**Kick-off: three-jaw pneumatic parallel gripper**

Customers who load lathes by robot need a compact gripper that centres round parts. We expect to sell 600 a year and want a works cost below €350. We are a mid-sized automation firm with machining, sheet metal, welding, moulding and assembly. Foundries, forges, spring makers, heat treaters, platers and catalogue suppliers are close by.

**Performance**
- Carry 5 kg gripped from outside at 6 bar: friction 0.15, safety factor 3, contact 30 mm above the finger face.
- Push outward in bores with 600 N in total at 6 bar, also 30 mm above the finger face.
- If the air fails, hold a 1 kg part gripped from outside, with the same factor.
- Change the gripping diameter by 10 mm or more, within 0.1 s. Repeat centring within 0.1 mm.
- Bear 800 N along the axis on each jaw.
- Run a million cycles between overhauls, and take fresh grease without being dismantled.

**Limits**
- With jaws open and no fingers or air fittings: inside a 120 mm circle, 95 mm tall, 1.6 kg.
- Dry air at 3 to 6.9 bar from a 5/2 valve. It must open fully at 3 bar.
- 5 to 60 °C, dry chips and dust. The cells also supply clean air at 0.5 bar through an M5 fitting.

**Interfaces**
- Robot plate: three M6 bolts on a 78 mm circle, tightened from the jaw side; a 25 mm spigot, 2 mm high; two 5 mm pins opposite each other on a 72 mm circle, one of them 20° clockwise of a bolt seen from the jaws.
- Fingers: an M6 screw midway between two 4 mm dowel holes 20.5 mm apart.
- Air: two G1/8 fittings with 15 mm sealing faces.
- Customers' round magnetic switches, 6.5 mm across, report open and closed.
- Customers' part ejector: three springs in 8 mm holes on a 46.4 mm circle, midway between the jaws.

# The design

**What 5 kg and a lost air supply demand**

1. **Grip.** 5 kg × 9.81 × 3 / 0.15 = 981 N in total, 30 mm above the finger face. A 1 kg part without air needs 196 N. The 600 N outward push and full opening at 3 bar limit how strong any closing spring may be.

**Making three jaws agree**

2. **One piston and a three-armed wedge.** Sloping keys on the arms run in T-grooves in the jaws, so all three move equally. Three radial cylinders would each need 327 N / 0.6 MPa = 545 mm², a 26 mm bore before friction, and still a linkage to centre the part.

3. **A slope of 40° from the axis.** A 7 mm piston stroke gives 7 × tan 40° = 5.9 mm per jaw, or 11.7 mm on diameter.
   - A self-locking slope, at most 5.7° with a friction of 0.1, would hold without springs. It needs 5 / tan 5.7° = 50 mm of piston travel, 43 mm more, and 83 + 43 = 126 mm breaks the height limit.
   - At 50° the ideal force ratio drops from 1.19 to 0.84, and the grip falls below 981 N.

4. **A 56 mm bore and 16 mm rod.** I estimate 0.67 N of grip per newton of piston force on 30 mm fingers, after friction; this is still to be tested. The rod side gives 2,262 mm² × 0.6 = 1,357 N. With 345 N of spring and 30 N of seal drag, grip is 1,672 × 0.67 = 1,120 N. A 50 mm bore gives only about 920 N.

5. **Three closing springs in the webs between the jaws.** A single spring round the rod would have to end under the jaw slots, with at most 27 mm of length; the webs give 43 mm.
   - Wire 1.9 mm, 12 mm outside, 13.5 active coils: rate = 81,500 × 1.9⁴ / (8 × 10.1³ × 13.5) = 9.5 N/mm.
   - From 55 mm free to 43 and 36 mm, the three give about 345 N shut and 545 N open.
   - Alone, near shut, they grip with (345 − 30) × 0.67 = 211 N.
   - Opening keeps (1,478 − 545 − 30) × 0.67 = 605 N. At 3 bar the piston has 739 N against 575 N.

**Carrying long fingers in a short body**

6. **A cup below, a guide housing above.** They meet 33 mm up. A single body with a rear lid saves no piece, and puts the robot's centring recess and the lower air way in the lid.

7. **Plain T-slots.** Each steel jaw has ribs 24 mm wide in a 15 mm slot, which gives 4.5 mm of bearing per side. Fully open, about 30 mm of rib is still inside.
   - At 6.9 bar near open, each jaw grips with 464 N at 54 mm above the key's middle: 25 N·m, or 6 × 25,000 / (9 × 30²) = 19 MPa at the rib ends.
   - If one jaw meets a clamped part first, it takes all the force, and that triples to about 56 MPa.
   - An axial 800 N adds 800 / (9 × 30) = 3 MPa, and about 6.5 MPa more because the finger screw then sits 11 mm outside the ribs' middle.
   - Bought rolling guides would use up much of the cost aim, so the jaws slide directly on hard-anodised aluminium.

8. **Side load on plastic.** A jaw that touches first takes up to 1,561 + 545 = 2,106 N of piston force. With a friction of 0.1 on the key, it pushes the wedge sideways with 2,106 / tan 45.7° = 2,050 N. A polymer bush 8 mm long takes 2,050 / (16 × 8) = 16 MPa, helped by a PTFE guide ring on the piston. Rod and piston then touch no aluminium at their sides.

**Air, switches and dirt**

9. **Air ways.** The upper port opens straight into the rod side and closes the jaws. The lower one sits level with the piston seal's travel, so its air goes down a riser, through a cross drilling under the floor and up outside the piston's stop boss. The narrowest drilling is 3 mm. Filling 17 cm³ to 7 bar absolute in 0.1 s takes 1.2 L/s, and a 3 mm hole passes several times that.

10. **A ring magnet on the piston.** A ring serves both switch grooves however the piston is turned. The brittle ring has 0.4 mm of play on its pilot, filled with flexible epoxy, so a warm piston can grow inside it.

11. **Dirt and grease.** A tongue on each jaw runs under the cover; even open, it ends 0.2 mm under the cover's edge. The 0.5 bar air enters the wedge chamber. Three 3.5 mm grease holes in the scallop walls meet ducts in the jaws when these are shut.

12. **Mounting.** Scallops in the webs let the M6 heads sit 37.5 mm above the robot plate, within reach of a key.

**Machined pieces for 600 a year**

A die-cast housing would still need its slots, bores and ports machined, and few pieces would share the tool's cost. So the pieces are cut from bar.
- Cylinder, 7075-T6: turned, drilled from both faces, ported on an indexer, hard anodised, honed.
- Housing, 7075-T6: turned, then slots and scallops milled in one set-up, so the three jaws share one datum; hard anodised.
- Piston with rod, 7075-T6: disc, rod and grooves turned in one chucking; hard anodised, rod polished.
- Wedge and jaws, 16MnCr5: milled from flat bar with grinding stock, case-hardened, ground.
- Cover, 6061-T6: turned, notched, anodised black.
- Springs: coiled, ends ground, phosphated.
- Bought: O-rings, bush, guide ring, magnet, pins, screws, shipping plugs.

No cable, board or valve is fitted. Hoses go to the cell's check valves in the two G1/8 ports, and to the M5 port.

**Assembly without a spring press**
1. Seal the two set screws into the cylinder and press in its dowel. Press two pins into each jaw.
2. Fit guide ring, magnet and O-ring to the piston.
3. Lay the housing on its jaw face. Fit the seals and bush, then springs, piston and cylinder, all greased.
4. The cylinder stands 12 mm short of home on the free springs. The M5 × 40 screws already catch 3 mm of thread and draw it down in turn.
5. Turn the body over and slide the jaws in, leaving them 22 mm out.
6. Hold the wedge on an M8 screw in its own thread and push each jaw in to 16 mm out. Lower the wedge; its keys land on the jaws' lips and draw them home. Change the M8 screw for the M6 bolt.
7. Fit the cover, test for leaks, stroke and centring, and fit the shipping plugs.

For service, the same M8 screw lifts the wedge out once cover and bolt are off.

**Check against the brief**
- 5 kg: met by calculation, 1,120 N against 981 N at the shut end, where the springs are weakest. The friction estimate is to be tested.
- Outward push: not met with the check valves fitted; the calculated 605 N fully open is barely over 600 N, and even a slight pressure loss in them takes it below. So before release the bore must grow, or the springs get a lower rate with the same force shut.
- 1 kg without air: to be tested first; the calculated 211 N is only just over 196 N. If it falls short, it takes stronger springs, and a larger bore to keep the outward push.
- Diameter change: met, 11.7 mm against 10 mm.
- 0.1 s, 0.1 mm centring and a million cycles: to be tested.
- 800 N per jaw: met by calculation, about 9.5 MPa on the guides fully open, or about 28 MPa together with full grip, against a yield strength above 400 MPa for 7075-T6.
- Size: met, about 108 mm circle with jaws open and 83 mm over the pins, against 120 and 95 mm.
- Mass: met on an estimate of 1.25 to 1.4 kg against 1.6 kg; to be weighed.
- Supply: full opening at 3 bar to be tested with the check valves fitted; the calculated 164 N to spare is before their pressure loss and jaw friction.
- 5 to 60 °C, dry chips and dust: to be tested, mainly the bush's play and the open jaw slots.
- Regreasing: met for the guides and keys, with the jaws shut; the grease on the piston, rod and seals must last until overhaul.
- Robot, finger, air and ejector interfaces: met as drawn, with bolt holes on 78 mm, a 25 mm recess 2.5 mm deep, 5 mm pin holes on 72 mm, an M6 thread midway between finger pins 20.5 mm apart, two G1/8 ports with 15 mm faces and 8 mm spring holes on 46.4 mm. The M5 port has no flat face, so its fitting needs a soft washer. Switches fit; the field at their grooves, estimated at 6 mT, is to be tested.
- €350: not costed; machining times and suppliers' prices must be added up before release. Bar stock, plain slides and O-rings serve it.

Trade-offs, and one hazard still open:
- Parts over 1 kg need check valves in the cell to keep their grip when air fails.
- A part held by its bore is released when air fails, because the springs close the jaws, and its fall can injure someone. So the manual must require the cell to have pilot-operated check valves with hand vents, screwed straight into both G1/8 ports and each piloted from the other's hose. Customers have yet to be asked whether they will fit them, and until they agree the hazard remains. Like the 5/2 valve they belong to the cell, and the model ends at the ports. Before release, holding with the supply cut off, the 0.1 s stroke, the outward push and full opening at 3 bar must be tested with them.
- The jaws have no wipers, so fine dust relies on the purge air.
- The set screw that shuts the cross drilling stands 1.5 mm proud of the body.

design.py (build123d, millimetres) builds the pieces and their assembly, and ends with product, the parts list, where each made piece names the folder of its shop programs. Its other words: bodies: what moves as one, the first standing still; joins: how the copies of a body hold; joints: a tree, each at 0 in the pose drawn; flexible: thin and springy; stops: copies that meet at the end of a range; loops: pins that close a linkage; springs: their two ends; order: each copy with the way it comes from, and how far; show: about six seconds of the product at work; along: threaded on before the wire is fixed; yearly: how many are made in a year; spec: the ratings, loads, sizes and flows of such a product; aside: pushed off its place meanwhile; drives: what moves each axis; tools: tool points with their payload.

FILE: design.py
"""Three-jaw pneumatic centring gripper: one piston, a three-armed wedge, three jaws in T-slots and three closing springs."""
from math import cos, pi, radians, sin, tan

from build123d import *


UP = (Align.CENTER, Align.CENTER, Align.MIN)
DOWN = (Align.CENTER, Align.CENTER, Align.MAX)

# Shop and catalogue sizes
TAP_DRILL = {4: 3.3, 5: 4.2, 6: 5.0, 8: 6.8}
PITCH = {4: 0.7, 5: 0.8, 6: 1.0, 8: 1.25}
CAP_HEAD = {5: (8.5, 4), 6: (10, 5)}  # ISO 4762 head and key
DRILL_POINT, REAM_STOCK = 140, 0.2
EDGE = 0.3
PRESS, SLIP = 0.01, 0.02  # interference of a pressed m6 pin, play of a sliding one
LEAD_IN = 20  # angle of every chamfer that a seal passes
# Every play is given before hard anodising, which adds 0.015 to each aluminium face.

# Layout round the axis
BODY_D = 90
JAW_ANGLES = (0, 120, 240)
WEB_ANGLES = (60, 180, 300)
MOUNT_R, MOUNT_D = 39, 7  # three M6 mounting bolts, ISO 273 coarse
WELL_R, WELL_D, WELL_SLIT, WELL_ANGLES = 40.5, 7, 4.5, (85, 155)  # C-grooves for round magnetic switches 6.5 across
BODY_SCREW_R, BODY_SCREW_ANGLES = 36, (20, 140, 260)
BODY_SCREW, BODY_SCREW_L, BODY_SCREW_HOLE = 5, 40, 5.5  # long enough to catch while the springs are still free; in thread locker
DOWEL_D, DOWEL_L, DOWEL_R, DOWEL_ANGLE = 3, 10, 36, 330  # clocks the housing on the cylinder
DOWEL_IN, DOWEL_DRILL = 6, 7.5

# Cylinder, heights from its mounting face
CYLINDER_H, FOOT_CHAMFER, SEAM_CHAMFER = 33, 1, 0.4
BORE_D, FLOOR_T, BORE_LEAD = 56, 6.5, 1.2  # honed to Ra 0.4 after anodising
BORE_RECESS_W, BORE_RECESS_DEPTH = 3.2, 0.5
PILOT_D, PILOT_DEPTH = 25, 2.5  # H7 centring recess for the adapter plate
LOCATE_D, LOCATE_R, LOCATE_ANGLES = 5, 36, (40, 220)  # H7 holes for two ISO 8734 locating pins
LOCATE_REAM, LOCATE_DRILL = 6, 8
HEAD_BORE_D, HEAD_BORE_DEPTH = 10, 8
OPEN_PORT, CLOSE_PORT = (195, 12.5), (225, 25)  # angle, height
PORT_D, PORT_PITCH, PORT_CORE = 9.728, 0.907, 8.8  # G1/8, ISO 228-1
SPOT_D, SPOT_DEPTH = 15, 0.7  # the sealing face for a G1/8 fitting
PORT_THREAD, PORT_DEPTH = 8, 12
AIR_D, FEED_DEPTH = 3, 18
CROSS_ANGLE, CROSS_Z, CROSS_PLUG, CROSS_PLUG_OUT = 202, 4, 4, 1.5  # a drilling under the floor, shut by a set screw in sealant
CROSS_PLUG_L, CROSS_THREAD, CROSS_DEPTH = 8, 8, 13.5
RISER_R, RISER_DEPTH, RISER_THREAD = 34, 30, 7  # joins the opening port to the cross drilling
RISER_PLUG, RISER_PLUG_L, RISER_PLUG_SUNK = 4, 5, 0.5  # a set screw in sealant
INLET_R, INLET_D, INLET_DEPTH = 24.5, 4, 3.5  # from the cross drilling up through the floor

# Guide housing, heights from the seam
HOUSING_H, TAPER_H, TAPER_ANGLE, RIM_R = 39, 12.5, 11, 2.5
SCALLOP_D, SCALLOP_FLOOR = 25, 4.5
SILL_CHAMFER = 0.5  # the outer edge of each scallop's floor
SILL_ANGLE, SILL_RUN_OUT = 23, 2.3  # it runs out short of the walls
SLOT_W, SLOT_FLOOR = 15, 3.5
GUIDE_W, GUIDE_Z, GUIDE_H = 26, 21.5, 4.5
GUIDE_END, POCKET_D = 10, 18
SPIGOT_H, SPIGOT_PLAY, SPIGOT_LEAD = 6, 0.1, 1
PUSHER_R, PUSHER_D = 23.2, 8  # seats for the springs of a part ejector
PUSHER_DEPTH = 16
COVER_SCREW_R, COVER_SCREW, COVER_HEAD_D, COVER_KEY = 13, 4, 8, 2.5  # DIN 7991
COVER_SCREW_L, COVER_HEAD_H, COVER_KEY_DEPTH = 10, 2.3, 1.8  # in thread locker
BODY_THREAD, BODY_DRILL, COVER_THREAD, COVER_DRILL = 16.5, 18.5, 8.5, 11
PURGE_ANGLE, PURGE_Z, PURGE_THREAD, PURGE_MOUTH = 215, 16.5, 5, 6.4  # M5 port for purge air
PURGE_THREAD_L, PURGE_DRILL, PURGE_D, PURGE_DEPTH = 6, 9, 3, 26
PURGE_WAY_D, PURGE_WAY_H, PURGE_WAY_DEPTH = 12, 10, 2.5  # a scoop in the third slot's wall
PURGE_WAY_X, PURGE_WAY_Z = 17, 8.5
PURGE_WAY_Y = PURGE_WAY_D / 2 - SLOT_W / 2 - PURGE_WAY_DEPTH
GREASE_D, GREASE_Z = 3.5, 12  # takes a grease gun's nozzle, and meets a jaw's ducts while that is shut
GREASE_DEPTH = 33  # from the centre of each scallop, square to a slot
LABEL_ANGLE, LABEL_OFFSET, LABEL_Z = 275, 2.5, 14  # a flat for the serial label, open to the third scallop
LABEL_W, LABEL_H, LABEL_DEPTH, LABEL_CORNER = 15, 12, 1.2, 2.2
TOP = CYLINDER_H + HOUSING_H

# Seals: O-ring bore and cord, then the groove's diameter, width and height. The two that slide are squeezed 11 to 12 %.
PISTON_SEAL, PISTON_GROOVE_D, PISTON_GROOVE_W, PISTON_GROOVE_Z = (50, 3), 50.6, 3.6, 3.4
ROD_SEAL, ROD_GROOVE_D, ROD_GROOVE_W, ROD_GROOVE_Z = (16, 2), 19.5, 2.5, 1.25  # also keeps dirt from the bush
BODY_SEAL, BODY_GROOVE_D, BODY_GROOVE_W, BODY_GROOVE_Z = (53, 1.5), 53.7, 2, -3

# Piston, heights from its stop face
STROKE = 7
PISTON_PLAY, PISTON_T, PISTON_LEAD = 0.4, 10, 0.5
STOP_D, STOP_H = 22, 0.5
PISTON_TOP = STOP_H + PISTON_T
ROD_D, ROD_PLAY, ROD_TOP, ROD_LEAD = 16, 0.08, 31, 1.2  # polished to Ra 0.4 after anodising
MAGNET_D, MAGNET_BORE, MAGNET_H = 55, 50, 3  # a ring, so 6 mT reach both switch grooves however the piston is turned
MAGNET_Z, MAGNET_PLAY, MAGNET_EDGE = 9.5, 0.4, 0.2  # the play is room for an elastic bond

# A bush and a guide ring bear the side load of a jaw that touches first; rod and piston meet no aluminium
BUSH_D, BUSH_L, BUSH_PRESS, BUSH_SUNK, BUSH_LEAD = 18, 8, 0.04, 0.2, 0.6  # diameters to ISO 3547-1, in an H7 seat
BUSH_BORE = ROD_D + BUSH_PRESS  # as sold: pressing it in closes it to size
GLAND_D, ROD_HOLE_D = 21, 16.3  # the housing's boss round the bush, which stops the piston
GLAND_Z = FLOOR_T + PISTON_TOP + STROKE - CYLINDER_H
BUSH_TOP = GLAND_Z + BUSH_SUNK + BUSH_L
BAND_GROOVE_D, BAND_GROOVE_W, BAND_Z = 52.9, 2.5, 7.4
BAND_T, BAND_W, BAND_GAP = 1.5, 2.4, 2

# Closing springs, one in each web: together 345 N with the jaws shut and 545 N with them open
SPRING_D, SPRING_WIRE, SPRING_COILS, SPRING_FREE = 12, 1.9, 13.5, 55  # ends ground, solid at 29.5
SPRING_R, SEAT_D, SEAT_LEAD = 17.5, 12.5, 0.5  # their pockets, which also clock the piston to the housing
SEAT_Z, SEAT_TOP = 3, 19.5  # the pockets' floors in piston and housing
SPRING_FITTED = CYLINDER_H + SEAT_TOP - FLOOR_T - SEAT_Z

# Wedge, heights from the underside of its arms
SLOPE = 40  # from the axis
WEDGE_Z = FLOOR_T + ROD_TOP
WEDGE_H, ARM_W, ARM_TIP, ARM_BLEND = 15, 10, 28, 16
KEY_R, KEY_T, KEY_NECK, KEY_PLAY, KEY_LEAD = 32.5, 4, 5, 0.04, 0.5
LIP_T, LIP_ROOM = 4, 0.4
BOSS_D, BOSS_H, BOSS_FLAT, BOSS_CORNER, BOSS_PLAY, BOSS_LEAD = 12, 3, 4.8, 2, 0.04, 0.6
BOLT, BOLT_L, BOLT_BORE_D, BOLT_BORE_DEPTH = 6, 25, 11, 6.5  # class 12.9, in thread locker
PULLER, PULLER_THREAD = 8, 5  # the bolt's hole is tapped for a screw that lowers and lifts the wedge
BOSS_SEAT, BOLT_THREAD, BOLT_DRILL = 3.5, 19, 22  # depths in the rod

# Jaw, sizes from the mouth of the finger screw's hole; it stands closed
JAW_R, JAW_TOP = 33.5, 76
JAW_IN, JAW_OUT, JAW_TAIL, JAW_EDGE = -15, 14, 10.5, 0.5
BEVEL_W, BEVEL_ANGLE = 1.3, 30  # the inner edge of the finger face
JAW_NOSE = -21.5  # a tongue under the cover shuts the slot when the jaw is out
JAW_BEAK = -26.5  # lips and ribs stand out past the tongue: the lips are a ramp that the key lands on from above
JAW_PLAY, JAW_ROOM = 0.07, 0.2
JAW_W, RIB_H = SLOT_W - JAW_PLAY, GUIDE_H - JAW_PLAY
RIB_W, RIB_RAKE = 24, 1.5
RIB_LEAD = 1  # at the beak, in height and in plan
RELIEF_H, RELIEF_DEPTH = 2.6, 0.2  # run-outs for the grinding wheel above and below each rib
RIB_Z = CYLINDER_H + GUIDE_Z + JAW_PLAY / 2 - JAW_TOP
RIB_TOP = RIB_Z + RIB_H
TONGUE_Z = TOP - JAW_ROOM - JAW_TOP
JAW_BOTTOM = CYLINDER_H + SLOT_FLOOR + JAW_ROOM - JAW_TOP
GROOVE_W, GROOVE_NECK = ARM_W + 2 * JAW_ROOM, KEY_NECK + 2 * KEY_LEAD
DUCT_X, KEY_DUCT_D, RISING_DUCT_D, RIB_DUCT_D = -8.5, 4, 3, 2  # grease: across the key's face, up, and out through both ribs
KEY_DUCT_Z, RIB_DUCT_Z = CYLINDER_H + GREASE_Z - JAW_TOP, RIB_Z + RIB_H / 2
RISING_DUCT_L = RIB_DUCT_Z + RISING_DUCT_D / 2 - JAW_BOTTOM
PIN_D, PIN_PITCH, PIN_OUT = 4, 20.5, 7  # the finger face: two 4 m6 pins, in holes ground to 4 K6, and one M6 screw
FINGER_SCREW, FINGER_MOUTH = 6, 6.8
PIN_L, PIN_DRILL, FINGER_THREAD, FINGER_DRILL = 14, 9, 10, 13
JAW_STROKE = STROKE * tan(radians(SLOPE))
JAW_DRAWN_OUT = 22  # where it waits for the wedge at assembly

# Cover, heights from its underside
COVER_D, COVER_T, COVER_ROUND = 58, 3, 1
PUSHER_MOUTH, COVER_SINK_D = 8.3, 8.6
NOTCH_W, NOTCH_CORNER, NOTCH_R = 15.5, 1.1, JAW_R + JAW_IN - 2 * JAW_ROOM
COVER_PILOT_H, COVER_PILOT_PLAY, COVER_SCREW_HOLE = 1.5, 0.1, 4.5

# Shipping plug, which gives way to an air fitting in use
PLUG_D, PLUG_H, PLUG_FLANGE_D, PLUG_FLANGE_T = 12, 5.2, 12.8, 0.6
PLUG_RIBS, PLUG_RIB_D, PLUG_DIMPLE_D, PLUG_DIMPLE = 8, 0.5, 3, 0.2
PLUG_SHANK, PLUG_HOLLOW_D, PLUG_HOLLOW = 6, 6.5, 9.5


def polar(r, angle, z=0):
    return (r * cos(radians(angle)), r * sin(radians(angle)), z)


def ring(r, angles, z=0):
    return [polar(r, angle, z) for angle in angles]


def side_plane(r, angle, z):
    """A plane on the body's side that faces outward."""
    return Plane(polar(r, angle, z), x_dir=polar(1, angle + 90), z_dir=polar(1, angle))


def slope_plane(x, z):
    """Square to the wedge's slope, on the key's outer face: X across the arm, Y inward."""
    return Plane((x, 0, z), x_dir=(0, 1, 0), z_dir=(-sin(radians(SLOPE)), 0, cos(radians(SLOPE))))


def point_h(d):
    return d / 2 / tan(radians(DRILL_POINT / 2))


def hole(d, depth, wide=0, wide_depth=0, mouth=0):
    """A drilled hole from z = 0 down, with its tapped or reamed length and its chamfered mouth."""
    top = wide or d
    outline = [(0, 0), (0, -depth - point_h(d)), (d / 2, -depth)]
    if wide:
        outline += [(d / 2, -wide_depth), (wide / 2, -wide_depth)]
    outline += [(top / 2, (top - mouth) / 2), (mouth / 2, 0)] if mouth else [(top / 2, 0)]
    return turned(outline)


def tapped(size, length, depth, mouth=0):
    return hole(TAP_DRILL[size], depth, size, length, mouth or size + 2 * EDGE)


def reamed(d, length, depth, fit=0):
    return hole(d - REAM_STOCK, depth, d + fit, length, d + 2 * EDGE)


def spring_pocket(depth):
    r = SEAT_D / 2
    return turned([(0, 0), (0, -depth), (r, -depth), (r, -SEAT_LEAD), (r + SEAT_LEAD, 0)])


def turned(outline):
    with BuildPart(mode=Mode.PRIVATE) as part:
        with BuildSketch(Plane.XZ):
            Polygon(*outline, align=None)
        revolve(axis=Axis.Z)
    return part.part


def lead(length):
    """How far a seal's lead-in of that length opens."""
    return length * tan(radians(LEAD_IN))


def bore_recess():
    """A ramped recess round the closing port's feed, so that the piston seal goes past the hole uncut."""
    bore, z, half = BORE_D / 2, CLOSE_PORT[1], BORE_RECESS_W / 2
    ramp = BORE_RECESS_DEPTH / tan(radians(LEAD_IN))
    return [(bore, z + half + ramp), (bore + BORE_RECESS_DEPTH, z + half), (bore + BORE_RECESS_DEPTH, z - half), (bore, z - half - ramp)]


def flatted(d, flat):
    """The outline of the wedge's boss and of its seat in the rod."""
    with BuildSketch(mode=Mode.PRIVATE) as sketch:
        Circle(d / 2)
        with Locations((-flat, 0)):
            Rectangle(d, d, align=(Align.MAX, Align.CENTER), mode=Mode.SUBTRACT)
        fillet(sketch.vertices().group_by(Axis.X)[0], BOSS_CORNER)
    return sketch.sketch


def sill():
    """What the chamfer takes off the outer edge of a scallop's floor."""
    r, reach = BODY_D / 2 + SILL_RUN_OUT, SILL_RUN_OUT + SILL_CHAMFER
    with BuildPart(mode=Mode.PRIVATE) as part:
        with BuildSketch(Plane.XZ.rotated((0, 0, -SILL_ANGLE / 2))):
            Polygon((r - reach, 0), (r, -reach), (r + reach, 0), align=None)
        revolve(axis=Axis.Z, revolution_arc=SILL_ANGLE)
        with Locations(*ring(r, (-SILL_ANGLE / 2, SILL_ANGLE / 2))):
            Cone(0, reach, reach, align=DOWN)
    return part.part


def make_cylinder():
    r, bore = BODY_D / 2, BORE_D / 2
    holes = {
        "pilot": turned([(0, 0), (PILOT_D / 2 + EDGE, 0), (PILOT_D / 2, EDGE), (PILOT_D / 2, PILOT_DEPTH), (0, PILOT_DEPTH)]),
        "locate": reamed(LOCATE_D, LOCATE_REAM, LOCATE_DRILL),
        "dowel": reamed(DOWEL_D, DOWEL_IN, DOWEL_DRILL, -PRESS),
        "port": hole(PORT_CORE, PORT_DEPTH, PORT_D, PORT_THREAD, PORT_D + 2 * EDGE),
        "feed": hole(AIR_D, FEED_DEPTH),
        "riser": tapped(RISER_PLUG, RISER_THREAD, RISER_DEPTH),
        "cross": hole(AIR_D, r - INLET_R),
        "cross plug": tapped(CROSS_PLUG, CROSS_THREAD, CROSS_DEPTH),
        "inlet": hole(INLET_D, INLET_DEPTH),
    }
    with BuildPart() as cylinder:
        with BuildSketch(Plane.XZ):
            Polygon((0, 0), (r - FOOT_CHAMFER, 0), (r, FOOT_CHAMFER), (r, CYLINDER_H - SEAM_CHAMFER), (r - SEAM_CHAMFER, CYLINDER_H),
                    (bore + lead(BORE_LEAD), CYLINDER_H), (bore, CYLINDER_H - BORE_LEAD), *bore_recess(), (bore, FLOOR_T), (0, FLOOR_T), align=None)
        revolve(axis=Axis.Z)
        # Mounting face
        add(holes["pilot"], mode=Mode.SUBTRACT)
        with Locations(*[Pos(at) * Rot(X=180) for at in ring(LOCATE_R, LOCATE_ANGLES)]):
            add(holes["locate"], mode=Mode.SUBTRACT)
        with Locations(*[Pos(at) * Rot(X=180) for at in ring(BODY_SCREW_R, BODY_SCREW_ANGLES)]):
            CounterBoreHole(BODY_SCREW_HOLE / 2, HEAD_BORE_D / 2, HEAD_BORE_DEPTH)
        with Locations(*ring(MOUNT_R, WEB_ANGLES)):
            Hole(MOUNT_D / 2)
        with Locations(*ring(WELL_R, WELL_ANGLES)):
            Hole(WELL_D / 2)
        with Locations(*[side_plane(WELL_R, angle, CYLINDER_H / 2) for angle in WELL_ANGLES]):
            Box(WELL_SLIT, CYLINDER_H, WELL_D, align=UP, mode=Mode.SUBTRACT)
        with Locations(polar(DOWEL_R, DOWEL_ANGLE, CYLINDER_H)):
            add(holes["dowel"], mode=Mode.SUBTRACT)
        # Ports
        with Locations(*[side_plane(r - SPOT_DEPTH, *port) for port in (OPEN_PORT, CLOSE_PORT)]):
            Cylinder(SPOT_D / 2, 2 * SPOT_DEPTH, align=UP, mode=Mode.SUBTRACT)
            add(holes["port"], mode=Mode.SUBTRACT)
        # The closing port opens straight into the rod side
        with Locations(side_plane(r, *CLOSE_PORT)):
            add(holes["feed"], mode=Mode.SUBTRACT)
        # The opening port reaches the underside of the piston by three drillings
        with Locations(polar(RISER_R, CROSS_ANGLE, CYLINDER_H)):
            add(holes["riser"], mode=Mode.SUBTRACT)
        with Locations(side_plane(r, CROSS_ANGLE, CROSS_Z)):
            add(holes["cross"], mode=Mode.SUBTRACT)
            add(holes["cross plug"], mode=Mode.SUBTRACT)
        with Locations(polar(INLET_R, CROSS_ANGLE, FLOOR_T)):
            add(holes["inlet"], mode=Mode.SUBTRACT)
    return cylinder.part


def make_housing():
    r, spigot, rod, bush, gland = BODY_D / 2, (BORE_D - SPIGOT_PLAY) / 2, ROD_HOLE_D / 2, BUSH_D / 2, GLAND_D / 2
    scallop, scallop_z = SCALLOP_D / 2, SCALLOP_FLOOR - HOUSING_H
    holes = {
        "scallop": turned([(0, 0), (0, scallop_z), (scallop, scallop_z), (scallop, -EDGE), (scallop + EDGE, 0)]),
        "well": hole(WELL_D, HOUSING_H + 1, mouth=WELL_D + 2 * EDGE),
        "mount": hole(MOUNT_D, SCALLOP_FLOOR + 1, mouth=MOUNT_D + 2 * EDGE),
        "pusher": hole(PUSHER_D, PUSHER_DEPTH),
        "cover screw": tapped(COVER_SCREW, COVER_THREAD, COVER_DRILL),
        "body screw": tapped(BODY_SCREW, BODY_THREAD, BODY_DRILL),
        "dowel": reamed(DOWEL_D, DOWEL_IN, DOWEL_DRILL, SLIP),
        "purge port": tapped(PURGE_THREAD, PURGE_THREAD_L, PURGE_DRILL, PURGE_MOUTH),
        "purge": hole(PURGE_D, PURGE_DEPTH),
        "grease": hole(GREASE_D, GREASE_DEPTH),
        "spring": spring_pocket(SPIGOT_H + SEAT_TOP),
        "sill": sill(),
    }
    with BuildPart() as housing:
        with BuildSketch(Plane.XZ) as section:
            Polygon((rod, BUSH_TOP), (bush, BUSH_TOP), (bush, GLAND_Z + BUSH_LEAD), (bush + lead(BUSH_LEAD), GLAND_Z), (gland, GLAND_Z), (gland, -SPIGOT_H),
                    (spigot - lead(SPIGOT_LEAD), -SPIGOT_H), (spigot, SPIGOT_LEAD - SPIGOT_H), (spigot, 0),
                    (r - SEAM_CHAMFER, 0), (r, SEAM_CHAMFER), (r, HOUSING_H - TAPER_H), (r - TAPER_H * tan(radians(TAPER_ANGLE)), HOUSING_H),
                    (POCKET_D / 2 + EDGE, HOUSING_H), (POCKET_D / 2, HOUSING_H - EDGE), (POCKET_D / 2, SLOT_FLOOR), (rod, SLOT_FLOOR), align=None)
            fillet(section.vertices().group_by(Axis.Y)[-1].sort_by(Axis.X)[-1], RIM_R)
            # Seal grooves
            with Locations((BODY_GROOVE_D / 2, BODY_GROOVE_Z)):
                Rectangle(BODY_SEAL[1], BODY_GROOVE_W, align=(Align.MIN, Align.CENTER), mode=Mode.SUBTRACT)
            with Locations((ROD_GROOVE_D / 2, ROD_GROOVE_Z)):
                Rectangle(ROD_SEAL[1], ROD_GROOVE_W, align=(Align.MAX, Align.CENTER), mode=Mode.SUBTRACT)
        revolve(axis=Axis.Z)
        # Three T-slots
        for angle in JAW_ANGLES:
            with BuildSketch(side_plane(0, angle, 0)):
                Polygon((-SLOT_W / 2, SLOT_FLOOR), (SLOT_W / 2, SLOT_FLOOR), (SLOT_W / 2, HOUSING_H - EDGE), (SLOT_W / 2 + EDGE, HOUSING_H),
                        (-SLOT_W / 2 - EDGE, HOUSING_H), (-SLOT_W / 2, HOUSING_H - EDGE), align=None)
            extrude(amount=r, mode=Mode.SUBTRACT)
        with BuildSketch(Plane.XY.offset(GUIDE_Z)):
            with PolarLocations(GUIDE_END + r / 2, len(JAW_ANGLES)):
                SlotCenterToCenter(r, GUIDE_W)
        extrude(amount=GUIDE_H, mode=Mode.SUBTRACT)
        # The purge air's way past the closed jaw to the wedge pocket
        with BuildSketch(Plane.XY.offset(PURGE_WAY_Z).rotated((0, 0, JAW_ANGLES[2]))):
            with Locations((PURGE_WAY_X, PURGE_WAY_Y)):
                Circle(PURGE_WAY_D / 2)
        extrude(amount=PURGE_WAY_H, mode=Mode.SUBTRACT)
        # Jaw face
        for name, radius, angles in (("scallop", r, WEB_ANGLES), ("well", WELL_R, WELL_ANGLES), ("pusher", PUSHER_R, WEB_ANGLES),
                                     ("cover screw", COVER_SCREW_R, WEB_ANGLES)):
            with Locations(*ring(radius, angles, HOUSING_H)):
                add(holes[name], mode=Mode.SUBTRACT)
        with Locations(*ring(MOUNT_R, WEB_ANGLES, SCALLOP_FLOOR)):
            add(holes["mount"], mode=Mode.SUBTRACT)
        with Locations(*[Pos(Z=SCALLOP_FLOOR) * Rot(Z=angle) for angle in WEB_ANGLES]):
            add(holes["sill"], mode=Mode.SUBTRACT)
        # Seam face
        with Locations(*[Pos(at) * Rot(X=180) for at in ring(SPRING_R, WEB_ANGLES, -SPIGOT_H)]):
            add(holes["spring"], mode=Mode.SUBTRACT)
        with Locations(*[Pos(at) * Rot(X=180) for at in ring(BODY_SCREW_R, BODY_SCREW_ANGLES)]):
            add(holes["body screw"], mode=Mode.SUBTRACT)
        with Locations(Pos(polar(DOWEL_R, DOWEL_ANGLE)) * Rot(X=180)):
            add(holes["dowel"], mode=Mode.SUBTRACT)
        # Side
        with Locations(*[side_plane(WELL_R, angle, HOUSING_H / 2) for angle in WELL_ANGLES]):
            Box(WELL_SLIT, HOUSING_H, WELL_D, align=UP, mode=Mode.SUBTRACT)
        with Locations(side_plane(r, PURGE_ANGLE, PURGE_Z)):
            add(holes["purge port"], mode=Mode.SUBTRACT)
            add(holes["purge"], mode=Mode.SUBTRACT)
        with Locations(*[Plane(polar(r, web, GREASE_Z), z_dir=polar(1, slot + 90)) for web, slot in zip(WEB_ANGLES, JAW_ANGLES)]):
            add(holes["grease"], mode=Mode.SUBTRACT)
        with BuildSketch(side_plane(r, LABEL_ANGLE, LABEL_Z)):
            with Locations((LABEL_OFFSET, 0)):
                RectangleRounded(LABEL_W, LABEL_H, LABEL_CORNER)
        extrude(amount=-LABEL_DEPTH, mode=Mode.SUBTRACT)
    return housing.part


def make_piston():
    r, rod, pilot = (BORE_D - PISTON_PLAY) / 2, (ROD_D - ROD_PLAY) / 2, (MAGNET_BORE - MAGNET_PLAY) / 2
    bolt_hole, seat, pocket = tapped(BOLT, BOLT_THREAD, BOLT_DRILL), flatted(BOSS_D, BOSS_FLAT), spring_pocket(PISTON_TOP - SEAT_Z)
    with BuildPart() as piston:
        with BuildSketch(Plane.XZ):
            Polygon((0, 0), (STOP_D / 2, 0), (STOP_D / 2 + STOP_H, STOP_H), (r - lead(PISTON_LEAD), STOP_H), (r, STOP_H + PISTON_LEAD),
                    (r, MAGNET_Z), (pilot, MAGNET_Z), (pilot, PISTON_TOP - EDGE), (pilot - EDGE, PISTON_TOP), (rod, PISTON_TOP),
                    (rod, ROD_TOP - ROD_LEAD), (rod - lead(ROD_LEAD), ROD_TOP), (0, ROD_TOP), align=None)
            # Grooves for the seal and the guide ring
            for root, width, z in ((PISTON_GROOVE_D, PISTON_GROOVE_W, PISTON_GROOVE_Z), (BAND_GROOVE_D, BAND_GROOVE_W, BAND_Z)):
                with Locations((root / 2, z)):
                    Rectangle(PISTON_SEAL[1], width, align=(Align.MIN, Align.CENTER), mode=Mode.SUBTRACT)
        revolve(axis=Axis.Z)
        with BuildSketch(Plane.XY.offset(ROD_TOP)):
            add(seat)
        extrude(amount=-BOSS_SEAT, mode=Mode.SUBTRACT)
        chamfer(piston.faces().sort_by(Axis.Z)[-1].inner_wires()[0].edges(), EDGE)
        with Locations((0, 0, ROD_TOP)):
            add(bolt_hole, mode=Mode.SUBTRACT)
        with Locations(*ring(SPRING_R, WEB_ANGLES, PISTON_TOP)):
            add(pocket, mode=Mode.SUBTRACT)
    return piston.part


def arms():
    """The wedge in plan."""
    with BuildSketch(mode=Mode.PRIVATE) as sketch:
        with PolarLocations(ARM_TIP / 2, len(JAW_ANGLES)):
            Rectangle(ARM_TIP, ARM_W)
        fillet(sketch.vertices().sort_by_distance((0, 0))[:len(JAW_ANGLES)], ARM_BLEND)
    return sketch.sketch


def make_wedge():
    plan, boss = arms(), flatted(BOSS_D - BOSS_PLAY, BOSS_FLAT - BOSS_PLAY / 2)
    with BuildPart() as wedge:
        extrude(plan, WEDGE_H)
        chamfer(wedge.edges().group_by(Axis.Z)[0], KEY_LEAD)
        # Each arm ends in a sloping key, with a groove in each side for the jaw's lips
        for angle in JAW_ANGLES:
            with BuildSketch(Rot(Z=angle) * slope_plane(KEY_R, 0).location):
                with Locations((0, KEY_PLAY / 2)):
                    Rectangle(2 * ARM_W, WEDGE_H, align=(Align.CENTER, Align.MAX))
                with Locations(*[(side * (KEY_NECK + ARM_W) / 2, KEY_T - KEY_PLAY / 2) for side in (-1, 1)]):
                    Rectangle(ARM_W, LIP_T + LIP_ROOM, align=(Align.CENTER, Align.MIN))
            extrude(amount=KEY_R, both=True, mode=Mode.SUBTRACT)
        # A boss with a flat centres and clocks it on the rod
        extrude(boss, -BOSS_H)
        chamfer(wedge.edges().group_by(Axis.Z)[0], BOSS_LEAD)
        with Locations((0, 0, WEDGE_H)):
            CounterBoreHole(TAP_DRILL[PULLER] / 2, BOLT_BORE_D / 2, BOLT_BORE_DEPTH)
            Hole(PULLER / 2, BOLT_BORE_DEPTH + PULLER_THREAD)
    return wedge.part


def jaw_outline(x0, x1, width=JAW_W):
    """A length of the jaw in plan, with broken corners."""
    half = [(x0, width / 2 - JAW_EDGE), (x0 + JAW_EDGE, width / 2), (x1 - JAW_EDGE, width / 2), (x1, width / 2 - JAW_EDGE)]
    return [(x, -y) for x, y in half] + half[::-1]


def rib_outline():
    """The guide ribs in plan: a lead-in at the beak, raked at the outer end."""
    half = [(JAW_BEAK, RIB_W / 2 - RIB_LEAD), (JAW_BEAK + RIB_LEAD, RIB_W / 2), (JAW_OUT - RIB_RAKE, RIB_W / 2), (JAW_OUT, JAW_W / 2)]
    return [(x, -y) for x, y in half] + half[::-1]


def make_jaw():
    finger_hole = tapped(FINGER_SCREW, FINGER_THREAD, FINGER_DRILL, FINGER_MOUTH)
    seat, duct = reamed(PIN_D, PIN_L - PIN_OUT, PIN_DRILL), hole(RISING_DUCT_D, RISING_DUCT_L)
    with BuildPart() as jaw:
        # Tail, body and finger pad
        for x0, x1, z0, z1 in ((JAW_BEAK, JAW_TAIL, JAW_BOTTOM, RIB_Z), (JAW_NOSE, JAW_OUT, RIB_Z, TONGUE_Z), (JAW_IN, JAW_OUT, TONGUE_Z, 0)):
            with BuildSketch(Plane.XY.offset(z0)):
                Polygon(*jaw_outline(x0, x1), align=None)
            extrude(amount=z1 - z0)
        chamfer(jaw.edges().group_by(Axis.Z)[-1], EDGE)
        # Guide ribs with their run-outs
        with Locations(*[(JAW_BEAK, side * JAW_W / 2, RIB_Z + RIB_H / 2) for side in (-1, 1)]):
            Box(JAW_OUT - JAW_BEAK, 2 * RELIEF_DEPTH, RIB_H + 2 * RELIEF_H, align=(Align.MIN, Align.CENTER, Align.CENTER), mode=Mode.SUBTRACT)
        with BuildSketch(Plane.XY.offset(RIB_Z)):
            Polygon(*rib_outline(), align=None)
        extrude(amount=RIB_H)
        # The finger face's bevel and the ribs' upper lead-in; the sloping face makes their lower one
        with BuildSketch(Plane.XZ):
            for x, z, width, drop in ((JAW_IN, 0, BEVEL_W, BEVEL_W * tan(radians(BEVEL_ANGLE))), (JAW_BEAK, RIB_TOP, RIB_LEAD, RIB_LEAD)):
                Polygon((x, z), (x, z - drop), (x + width, z), align=None)
        extrude(amount=RIB_W, both=True, mode=Mode.SUBTRACT)
        # Grease ducts
        with Locations(Pos(DUCT_X, 0, JAW_BOTTOM) * Rot(X=180)):
            add(duct, mode=Mode.SUBTRACT)
        for d, z in ((KEY_DUCT_D, KEY_DUCT_Z), (RIB_DUCT_D, RIB_DUCT_Z)):
            with Locations(Pos(DUCT_X, 0, z) * Rot(X=90)):
                Hole(d / 2)
        # The sloping face with its T-groove
        with BuildSketch(slope_plane(KEY_R - JAW_R, WEDGE_Z - JAW_TOP)):
            Rectangle(GROOVE_W, KEY_T, align=(Align.CENTER, Align.MIN))
            Rectangle(GROOVE_NECK, KEY_T + LIP_T, align=(Align.CENTER, Align.MIN))
            with Locations((0, KEY_T + LIP_T)):
                Rectangle(2 * RIB_W, RIB_W, align=(Align.CENTER, Align.MIN))
        extrude(amount=2 * KEY_R, both=True, mode=Mode.SUBTRACT)
        # Finger face
        add(finger_hole, mode=Mode.SUBTRACT)
        with GridLocations(PIN_PITCH, 0, 2, 1):
            add(seat, mode=Mode.SUBTRACT)
    return jaw.part


def make_cover():
    pilot = (POCKET_D - COVER_PILOT_PLAY) / 2
    with BuildPart() as cover:
        Cylinder(COVER_D / 2, COVER_T, align=UP)
        fillet(cover.edges().sort_by(Axis.Z)[-1], COVER_ROUND)
        Cylinder(pilot, COVER_PILOT_H, align=DOWN)
        chamfer(cover.edges().sort_by(Axis.Z)[0], EDGE)
        with BuildSketch():
            with PolarLocations(NOTCH_R + COVER_D / 4, len(JAW_ANGLES)):
                RectangleRounded(COVER_D / 2, NOTCH_W, NOTCH_CORNER)
        extrude(amount=COVER_T, mode=Mode.SUBTRACT)
        with Locations(*ring(PUSHER_R, WEB_ANGLES, COVER_T)):
            CounterSinkHole(PUSHER_D / 2, PUSHER_MOUTH / 2, counter_sink_angle=90)
        with Locations(*ring(COVER_SCREW_R, WEB_ANGLES, COVER_T)):
            CounterSinkHole(COVER_SCREW_HOLE / 2, COVER_SINK_D / 2, counter_sink_angle=90)
    return cover.part


def make_spring():
    with BuildPart() as spring:
        Cylinder(SPRING_D / 2, SPRING_FITTED, align=UP)
        Hole(SPRING_D / 2 - SPRING_WIRE)
    return spring.part


def make_cap_screw(d, length):
    head, key = CAP_HEAD[d]
    with BuildPart() as screw:
        Cylinder(head / 2, d, align=UP)
        Cylinder(d / 2, length, align=DOWN)
        chamfer([screw.edges().sort_by(Axis.Z)[k] for k in (0, -1)], d / 10)
        with BuildSketch(Plane.XY.offset(d)):
            RegularPolygon(key / 2, 6, major_radius=False)
        extrude(amount=-0.55 * d, mode=Mode.SUBTRACT)
    return screw.part


def make_cover_screw():
    r, head = COVER_SCREW / 2, COVER_HEAD_D / 2
    with BuildPart() as screw:
        with BuildSketch(Plane.XZ):
            Polygon((0, 0), (0, -COVER_SCREW_L), (r - EDGE, -COVER_SCREW_L), (r, EDGE - COVER_SCREW_L), (r, -COVER_HEAD_H),
                    (head, head - r - COVER_HEAD_H), (head, 0), align=None)
        revolve(axis=Axis.Z)
        with BuildSketch():
            RegularPolygon(COVER_KEY / 2, 6, major_radius=False)
        extrude(amount=-COVER_KEY_DEPTH, mode=Mode.SUBTRACT)
    return screw.part


def make_set_screw(d, length):
    with BuildPart() as screw:
        Cylinder(d / 2, length, align=DOWN)
        chamfer(screw.edges().sort_by(Axis.Z)[0], 0.12 * d)
        with BuildSketch():
            RegularPolygon(d / 4, 6, major_radius=False)
        extrude(amount=-d / 2, mode=Mode.SUBTRACT)
    return screw.part


def make_pin(d, length):
    with BuildPart() as pin:
        Cylinder(d / 2, length, align=UP)
        chamfer(pin.edges().filter_by(GeomType.CIRCLE), d / 10)
    return pin.part


def make_o_ring(bore, cord):
    with BuildPart() as seal:
        Torus((bore + cord) / 2, cord / 2)
    return seal.part


def make_magnet():
    with BuildPart() as magnet:
        Cylinder(MAGNET_D / 2, MAGNET_H, align=UP)
        Hole(MAGNET_BORE / 2)
        chamfer(magnet.edges().filter_by(GeomType.CIRCLE), MAGNET_EDGE)
    return magnet.part


def make_rod_bush():
    with BuildPart() as bush:
        Cylinder((BUSH_D + BUSH_PRESS) / 2, BUSH_L, align=DOWN)
        Hole(BUSH_BORE / 2)
        chamfer(bush.edges().filter_by(GeomType.CIRCLE), EDGE)
    return bush.part


def make_guide_ring():
    with BuildPart() as band:
        Cylinder(BAND_GROOVE_D / 2 + BAND_T, BAND_W)
        Hole(BAND_GROOVE_D / 2)
        Box(BORE_D, BAND_GAP, BAND_W, align=(Align.MIN, Align.CENTER, Align.CENTER), mode=Mode.SUBTRACT)
    return band.part


def make_port_plug():
    with BuildPart() as plug:
        with BuildSketch():
            Circle(PLUG_D / 2)
            with PolarLocations(PLUG_D / 2, PLUG_RIBS, 180 / PLUG_RIBS):
                Circle(PLUG_RIB_D / 2)
        extrude(amount=PLUG_H)
        Cylinder(PLUG_FLANGE_D / 2, PLUG_FLANGE_T, align=UP)
        Cylinder(PORT_D / 2, PLUG_SHANK, align=DOWN)
        chamfer(plug.edges().sort_by(Axis.Z)[0], PORT_PITCH / 2)
        with Locations((0, 0, -PLUG_SHANK)):
            Cylinder(PLUG_HOLLOW_D / 2, PLUG_HOLLOW, align=UP, mode=Mode.SUBTRACT)
        with Locations((0, 0, PLUG_H)):
            Cylinder(PLUG_DIMPLE_D / 2, PLUG_DIMPLE, align=DOWN, mode=Mode.SUBTRACT)
    return plug.part


if __name__ == "__main__":
    jaw, finger_pin, cover_screw, port_plug, spring = make_jaw(), make_pin(PIN_D + PRESS, PIN_L), make_cover_screw(), make_port_plug(), make_spring()
    body_screw = make_cap_screw(BODY_SCREW, BODY_SCREW_L)
    assembly = Compound(children=[
        Location() * make_cylinder(),  # Cylinder-1
        Pos(0, 0, CYLINDER_H) * make_housing(),  # Housing-1
        Pos(0, 0, TOP) * make_cover(),  # Cover-1
        Pos(0, 0, FLOOR_T) * make_piston(),  # Piston-1
        Pos(0, 0, WEDGE_Z) * make_wedge(),  # Wedge-1
        *[Pos(at) * spring for at in ring(SPRING_R, WEB_ANGLES, FLOOR_T + SEAT_Z)],  # Closing spring
        *[Rot(Z=a) * Pos(JAW_R, 0, JAW_TOP) * jaw for a in JAW_ANGLES],  # Jaw
        *[Rot(Z=a) * Pos(JAW_R + side * PIN_PITCH / 2, 0, JAW_TOP + PIN_OUT - PIN_L) * finger_pin for a in JAW_ANGLES for side in (-1, 1)],  # Finger pin
        Pos(0, 0, WEDGE_Z + WEDGE_H - BOLT_BORE_DEPTH) * make_cap_screw(BOLT, BOLT_L),  # Wedge bolt-1
        *[Pos(at) * Rot(X=180) * body_screw for at in ring(BODY_SCREW_R, BODY_SCREW_ANGLES, HEAD_BORE_DEPTH)],  # Body screw
        *[Pos(at) * cover_screw for at in ring(COVER_SCREW_R, WEB_ANGLES, TOP + COVER_T)],  # Cover screw
        Pos(polar(DOWEL_R, DOWEL_ANGLE, CYLINDER_H - DOWEL_IN)) * make_pin(DOWEL_D, DOWEL_L),  # Body dowel-1
        Pos(0, 0, FLOOR_T + PISTON_GROOVE_Z) * make_o_ring(*PISTON_SEAL),  # Piston seal-1
        Pos(0, 0, CYLINDER_H + ROD_GROOVE_Z) * make_o_ring(*ROD_SEAL),  # Rod seal-1
        Pos(0, 0, CYLINDER_H + BODY_GROOVE_Z) * make_o_ring(*BODY_SEAL),  # Body seal-1
        Pos(0, 0, CYLINDER_H + BUSH_TOP) * make_rod_bush(),  # Rod bush-1
        Pos(0, 0, FLOOR_T + BAND_Z) * make_guide_ring(),  # Guide ring-1
        Pos(0, 0, FLOOR_T + MAGNET_Z) * make_magnet(),  # Magnet-1
        Pos(polar(RISER_R, CROSS_ANGLE, CYLINDER_H - RISER_PLUG_SUNK)) * make_set_screw(RISER_PLUG, RISER_PLUG_L),  # Riser plug-1
        side_plane(BODY_D / 2 + CROSS_PLUG_OUT, CROSS_ANGLE, CROSS_Z).location * make_set_screw(CROSS_PLUG, CROSS_PLUG_L),  # Cross plug-1
        *[side_plane(BODY_D / 2 - SPOT_DEPTH, *port).location * port_plug for port in (OPEN_PORT, CLOSE_PORT)],  # Port plug
    ])

PRESSURE, TOP_PRESSURE, PURGE_PRESSURE = 6, 6.9, 0.5  # bar
GRIP, SPREAD = 1280, 690  # N closing and opening at 6 bar with the springs, three jaws together, close to their faces; 1100 and 600 on fingers 30 long
BORE_AREA = pi / 4 * BORE_D ** 2
ROD_SIDE_AREA = BORE_AREA - pi / 4 * ROD_D ** 2
PORT_MOUTH_R = BODY_D / 2 - SPOT_DEPTH - PORT_THREAD
ANODISED, GROUND = "#9e9f85 aluminium", "steel"
JAW_NUMBERS = list(enumerate(JAW_ANGLES, 1))


def thread(d, start, end, male=False, pitch=None):
    return {"male": male, "d": d, "pitch": pitch or PITCH[d], "from": list(start), "to": list(end)}


product = {
    "name": "Three-jaw pneumatic centring gripper",
    "yearly": 600,
    "pieces": {
        "Cylinder": {"folder": "cylinder", "material": "aluminium 7075-T6", "finish": "#8e9085 aluminium"},
        "Housing": {"folder": "housing", "material": "aluminium 7075-T6", "finish": ANODISED},
        "Cover": {"folder": "cover", "material": "aluminium 6061-T6", "finish": "#22252f aluminium"},
        "Piston": {"folder": "piston", "material": "aluminium 7075-T6", "finish": ANODISED},
        "Wedge": {"folder": "wedge", "material": "case-hardening steel 16MnCr5", "finish": GROUND},
        "Jaw": {"folder": "jaw", "material": "case-hardening steel 16MnCr5", "finish": GROUND},
        "Closing spring": {"folder": "closing_spring", "material": "spring steel", "finish": "blackened steel"},
        "Finger pin": {"bought": f"ISO 8734 hardened dowel pin {PIN_D} m6 x {PIN_L}", "material": "steel", "finish": GROUND, "grams": 1.4},
        "Body dowel": {"bought": f"ISO2338 {DOWEL_D}x{DOWEL_L}"},
        "Wedge bolt": {"bought": f"ISO4762 M{BOLT}x{BOLT_L}"},
        "Body screw": {"bought": f"ISO4762 M{BODY_SCREW}x{BODY_SCREW_L}"},
        "Cover screw": {"bought": f"DIN 7991 countersunk socket screw M{COVER_SCREW}x{COVER_SCREW_L}, class 10.9", "material": "steel",
                        "finish": "#66686a steel", "grams": 1.2,
                        "threads": [thread(COVER_SCREW, (0, 0, -COVER_HEAD_H), (0, 0, -COVER_SCREW_L), male=True)]},
        "Riser plug": {"bought": f"ISO4026 M{RISER_PLUG}x{RISER_PLUG_L}"},
        "Cross plug": {"bought": f"ISO4026 M{CROSS_PLUG}x{CROSS_PLUG_L}", "finish": "blackened steel"},
        "Piston seal": {"bought": "ORING {}x{}".format(*PISTON_SEAL), "material": "rubber NBR"},
        "Rod seal": {"bought": "ORING {}x{}".format(*ROD_SEAL), "material": "rubber NBR"},
        "Body seal": {"bought": "ORING {}x{}".format(*BODY_SEAL), "material": "rubber NBR"},
        "Rod bush": {"bought": f"polymer plain bush {ROD_D} x {BUSH_D} x {BUSH_L}, bore as pressed in", "material": "PA6", "finish": "#4a4a48 plastic", "grams": 0.6},
        "Guide ring": {"bought": f"split piston guide ring, bronze-filled PTFE, for a bore of {BORE_D} and a groove {BAND_GROOVE_D} x {BAND_GROOVE_W}",
                       "material": "PTFE", "finish": "#6b5a3e plastic", "grams": 1.9, "flexible": True},
        "Magnet": {"bought": f"ring magnet {MAGNET_D} x {MAGNET_BORE} x {MAGNET_H}, NdFeB N42, magnetised along its axis",
                   "material": "neodymium", "finish": "chrome", "grams": 9.3},
        "Port plug": {"bought": "threaded shipping plug G1/8", "material": "LDPE", "finish": "#b8322c plastic", "grams": 0.7,
                      "threads": [thread(PORT_D, (0, 0, 0), (0, 0, -PLUG_SHANK), male=True, pitch=PORT_PITCH)]},
    },
    "bodies": {
        "body": ["Cylinder-1", "Housing-1", "Cover-1"],
        "piston": ["Piston-1", "Piston seal-1", "Guide ring-1", "Magnet-1", "Wedge-1", "Wedge bolt-1"],
        **{f"jaw {k}": [f"Jaw-{k}", f"Finger pin-{2 * k - 1}", f"Finger pin-{2 * k}"] for k, _ in JAW_NUMBERS},
    },
    "joins": [
        *[[f"Finger pin-{2 * k - side}", f"Jaw-{k}", "press"] for k, _ in JAW_NUMBERS for side in (1, 0)],
        ["Body dowel-1", "Cylinder-1", "press"],
        ["Rod bush-1", "Housing-1", "press"],
        # In flexible, oil-proof epoxy of about 80 Shore A, so that the warm piston can grow inside the brittle ring
        ["Magnet-1", "Piston-1", "glue"],
    ],
    "joints": [
        {"name": "piston", "type": "slide", "on": "body", "moves": "piston", "at": [0, 0, CYLINDER_H], "axis": [0, 0, 1], "range": [0, STROKE]},
        *[{"name": f"jaw {k}", "type": "slide", "on": "body", "moves": f"jaw {k}", "at": polar(JAW_R, a, JAW_TOP + RIB_Z + RIB_H / 2),
           "axis": polar(1, a), "range": [0, JAW_STROKE]} for k, a in JAW_NUMBERS],
    ],
    "stops": [
        {"joint": "piston", "at": 0, "between": ["Piston-1", "Cylinder-1"]},
        {"joint": "piston", "at": STROKE, "between": ["Piston-1", "Housing-1"]},
    ],
    # Each key of the wedge runs in the sloping T-groove of its jaw
    "loops": [{"between": [f"jaw {k}", "piston"], "type": "slot", "axis": polar(1, a + 90),
               "at": polar(KEY_R - WEDGE_H / 2 * tan(radians(SLOPE)) - KEY_T / 2 / cos(radians(SLOPE)), a, WEDGE_Z + WEDGE_H / 2),
               "along": polar(-sin(radians(SLOPE)), a, cos(radians(SLOPE)))} for k, a in JAW_NUMBERS],
    "springs": [{"copy": f"Closing spring-{k}", "from": ["piston", polar(SPRING_R, a, FLOOR_T + SEAT_Z)], "to": ["body", polar(SPRING_R, a, CYLINDER_H + SEAT_TOP)]}
                for k, a in enumerate(WEB_ANGLES, 1)],
    # Supply: dry air at 3 to 6.9 bar from the cell's 5/2 valve; the lower G1/8 port opens the jaws, the upper one closes them.
    # The stop circuit belongs to the cell. Vented, the springs less 30 N of seal drag grip on fingers 30 long with 210 N near shut
    # and 340 N near open, which holds 1 kg three times over; for more, the cell shuts the air in with check valves. There is no cable and no board.
    "drives": [{"joint": "piston", "by": ["Cylinder-1", "Piston-1"], "rated": round(ROD_SIDE_AREA * PRESSURE / 10),
                "peak": round(ROD_SIDE_AREA * TOP_PRESSURE / 10), "speed": 110}],
    # With a friction of 0.15 at the fingers, the grip holds three times this payload
    "tools": [{"on": "Cover-1", "at": [0, 0, JAW_TOP + 30], "payload_kg": 5}],
    # Seals, bore, rod and springs go together in pneumatic grease; ribs, flanks and keys in molybdenum disulphide grease
    "order": [
        {"group": "plugged cylinder", "steps": [
            {"put": ["Cylinder-1"]},
            {"put": ["Riser plug-1", "Body dowel-1"], "from": [0, 0, 1], "travel": 15},
            {"put": ["Cross plug-1"], "from": polar(1, CROSS_ANGLE), "travel": 15}]},
        {"group": "sealed piston", "steps": [
            {"put": ["Piston-1"]},
            {"put": ["Guide ring-1"], "from": [0, 0, 1], "travel": 30},
            {"put": ["Magnet-1"], "from": [0, 0, 1], "travel": 30},
            {"put": ["Piston seal-1"], "from": [0, 0, -1], "travel": 15}]},
        *[{"group": f"pinned jaw {k}", "steps": [
            {"put": [f"Jaw-{k}"]},
            {"put": [f"Finger pin-{2 * k - 1}", f"Finger pin-{2 * k}"], "from": [0, 0, 1], "travel": 15}]} for k, _ in JAW_NUMBERS],
        # The housing lies on its jaw face. Piston and cylinder rest on the free springs, 12 short of home, and the body screws draw them down.
        {"put": ["Housing-1"]},
        {"put": ["Rod seal-1", "Body seal-1"], "from": [0, 0, -1], "travel": 15},
        {"put": ["Rod bush-1"], "from": [0, 0, -1], "travel": 15},
        {"put": ["Closing spring-1", "Closing spring-2", "Closing spring-3"], "from": [0, 0, -1], "travel": 35},
        {"put": ["@sealed piston"], "from": [0, 0, -1], "travel": 40},
        {"put": ["@plugged cylinder"], "from": [0, 0, -1], "travel": 35},
        {"put": ["Body screw-1", "Body screw-2", "Body screw-3"], "from": [0, 0, -1], "travel": 55},
        *[{"put": [f"@pinned jaw {k}"], "from": polar(1, a), "travel": 45} for k, a in JAW_NUMBERS],
        {"put": ["Wedge-1"], "from": [0, 0, 1], "travel": 45,
         "aside": {copy: polar(JAW_DRAWN_OUT, a) for k, a in JAW_NUMBERS for copy in (f"Jaw-{k}", f"Finger pin-{2 * k - 1}", f"Finger pin-{2 * k}")}},
        {"put": ["Wedge bolt-1"], "from": [0, 0, 1], "travel": 60},
        {"put": ["Cover-1"], "from": [0, 0, 1], "travel": 20},
        {"put": ["Cover screw-1", "Cover screw-2", "Cover screw-3"], "from": [0, 0, 1], "travel": 20},
        *[{"put": [f"Port plug-{k}"], "from": polar(1, port[0]), "travel": 15} for k, port in enumerate((OPEN_PORT, CLOSE_PORT), 1)],
    ],
    "show": [
        {"move": {"piston": STROKE}, "seconds": 1.2},
        {"move": {"piston": STROKE / 3}, "seconds": 1},
        {"move": {"piston": STROKE / 3}, "seconds": 0.6},
        {"move": {"piston": STROKE}, "seconds": 0.8},
        {"move": {"piston": 0}, "seconds": 0.8},
        {"move": {"piston": STROKE}, "seconds": 0.8},
        {"move": {"piston": 0}, "seconds": 0.8},
    ],
    "spec": {
        "size": [None, None, JAW_TOP + PIN_OUT],
        "grams": 1250,
        "mates": [["Cylinder-1", "G1/8"], ["Cylinder-1", f"PCD {2 * MOUNT_R}"], ["Jaw-1", f"M{FINGER_SCREW}"]],
        "flows": [
            {"of": "air", "bar": PRESSURE, "in": polar(PORT_MOUTH_R, *OPEN_PORT), "out": polar(INLET_R, CROSS_ANGLE, FLOOR_T - 1), "bore": 2},
            {"of": "air", "bar": PRESSURE, "in": polar(PORT_MOUTH_R, *CLOSE_PORT), "out": polar(INLET_R, *CLOSE_PORT), "bore": 2},
            {"of": "air", "bar": PURGE_PRESSURE, "in": polar(BODY_D / 2 - PURGE_THREAD_L, PURGE_ANGLE, CYLINDER_H + PURGE_Z),
             "out": [0, 0, WEDGE_Z + WEDGE_H + STROKE + 3], "bore": 2},
        ],
        "loads": [{"in": "Cylinder-1", "bar": TOP_PRESSURE}, {"on": "Jaw-1", "newtons": 800, "way": [0, 0, -1]},
                  {"on": "Jaw-1", "newtons": round(GRIP / 3 * TOP_PRESSURE / PRESSURE), "way": [1, 0, 0], "at": [JAW_R, 0, JAW_TOP]}],
        "work": [{"drive": "piston", "by": "fluid", "out": "jaw 1", "travel": JAW_STROKE, "newtons": GRIP, "rated": round(ROD_SIDE_AREA * PRESSURE / 10)},
                 {"drive": "piston", "by": "fluid", "out": "jaw 1", "travel": JAW_STROKE, "newtons": SPREAD, "rated": round(BORE_AREA * PRESSURE / 10)}],
    },
}
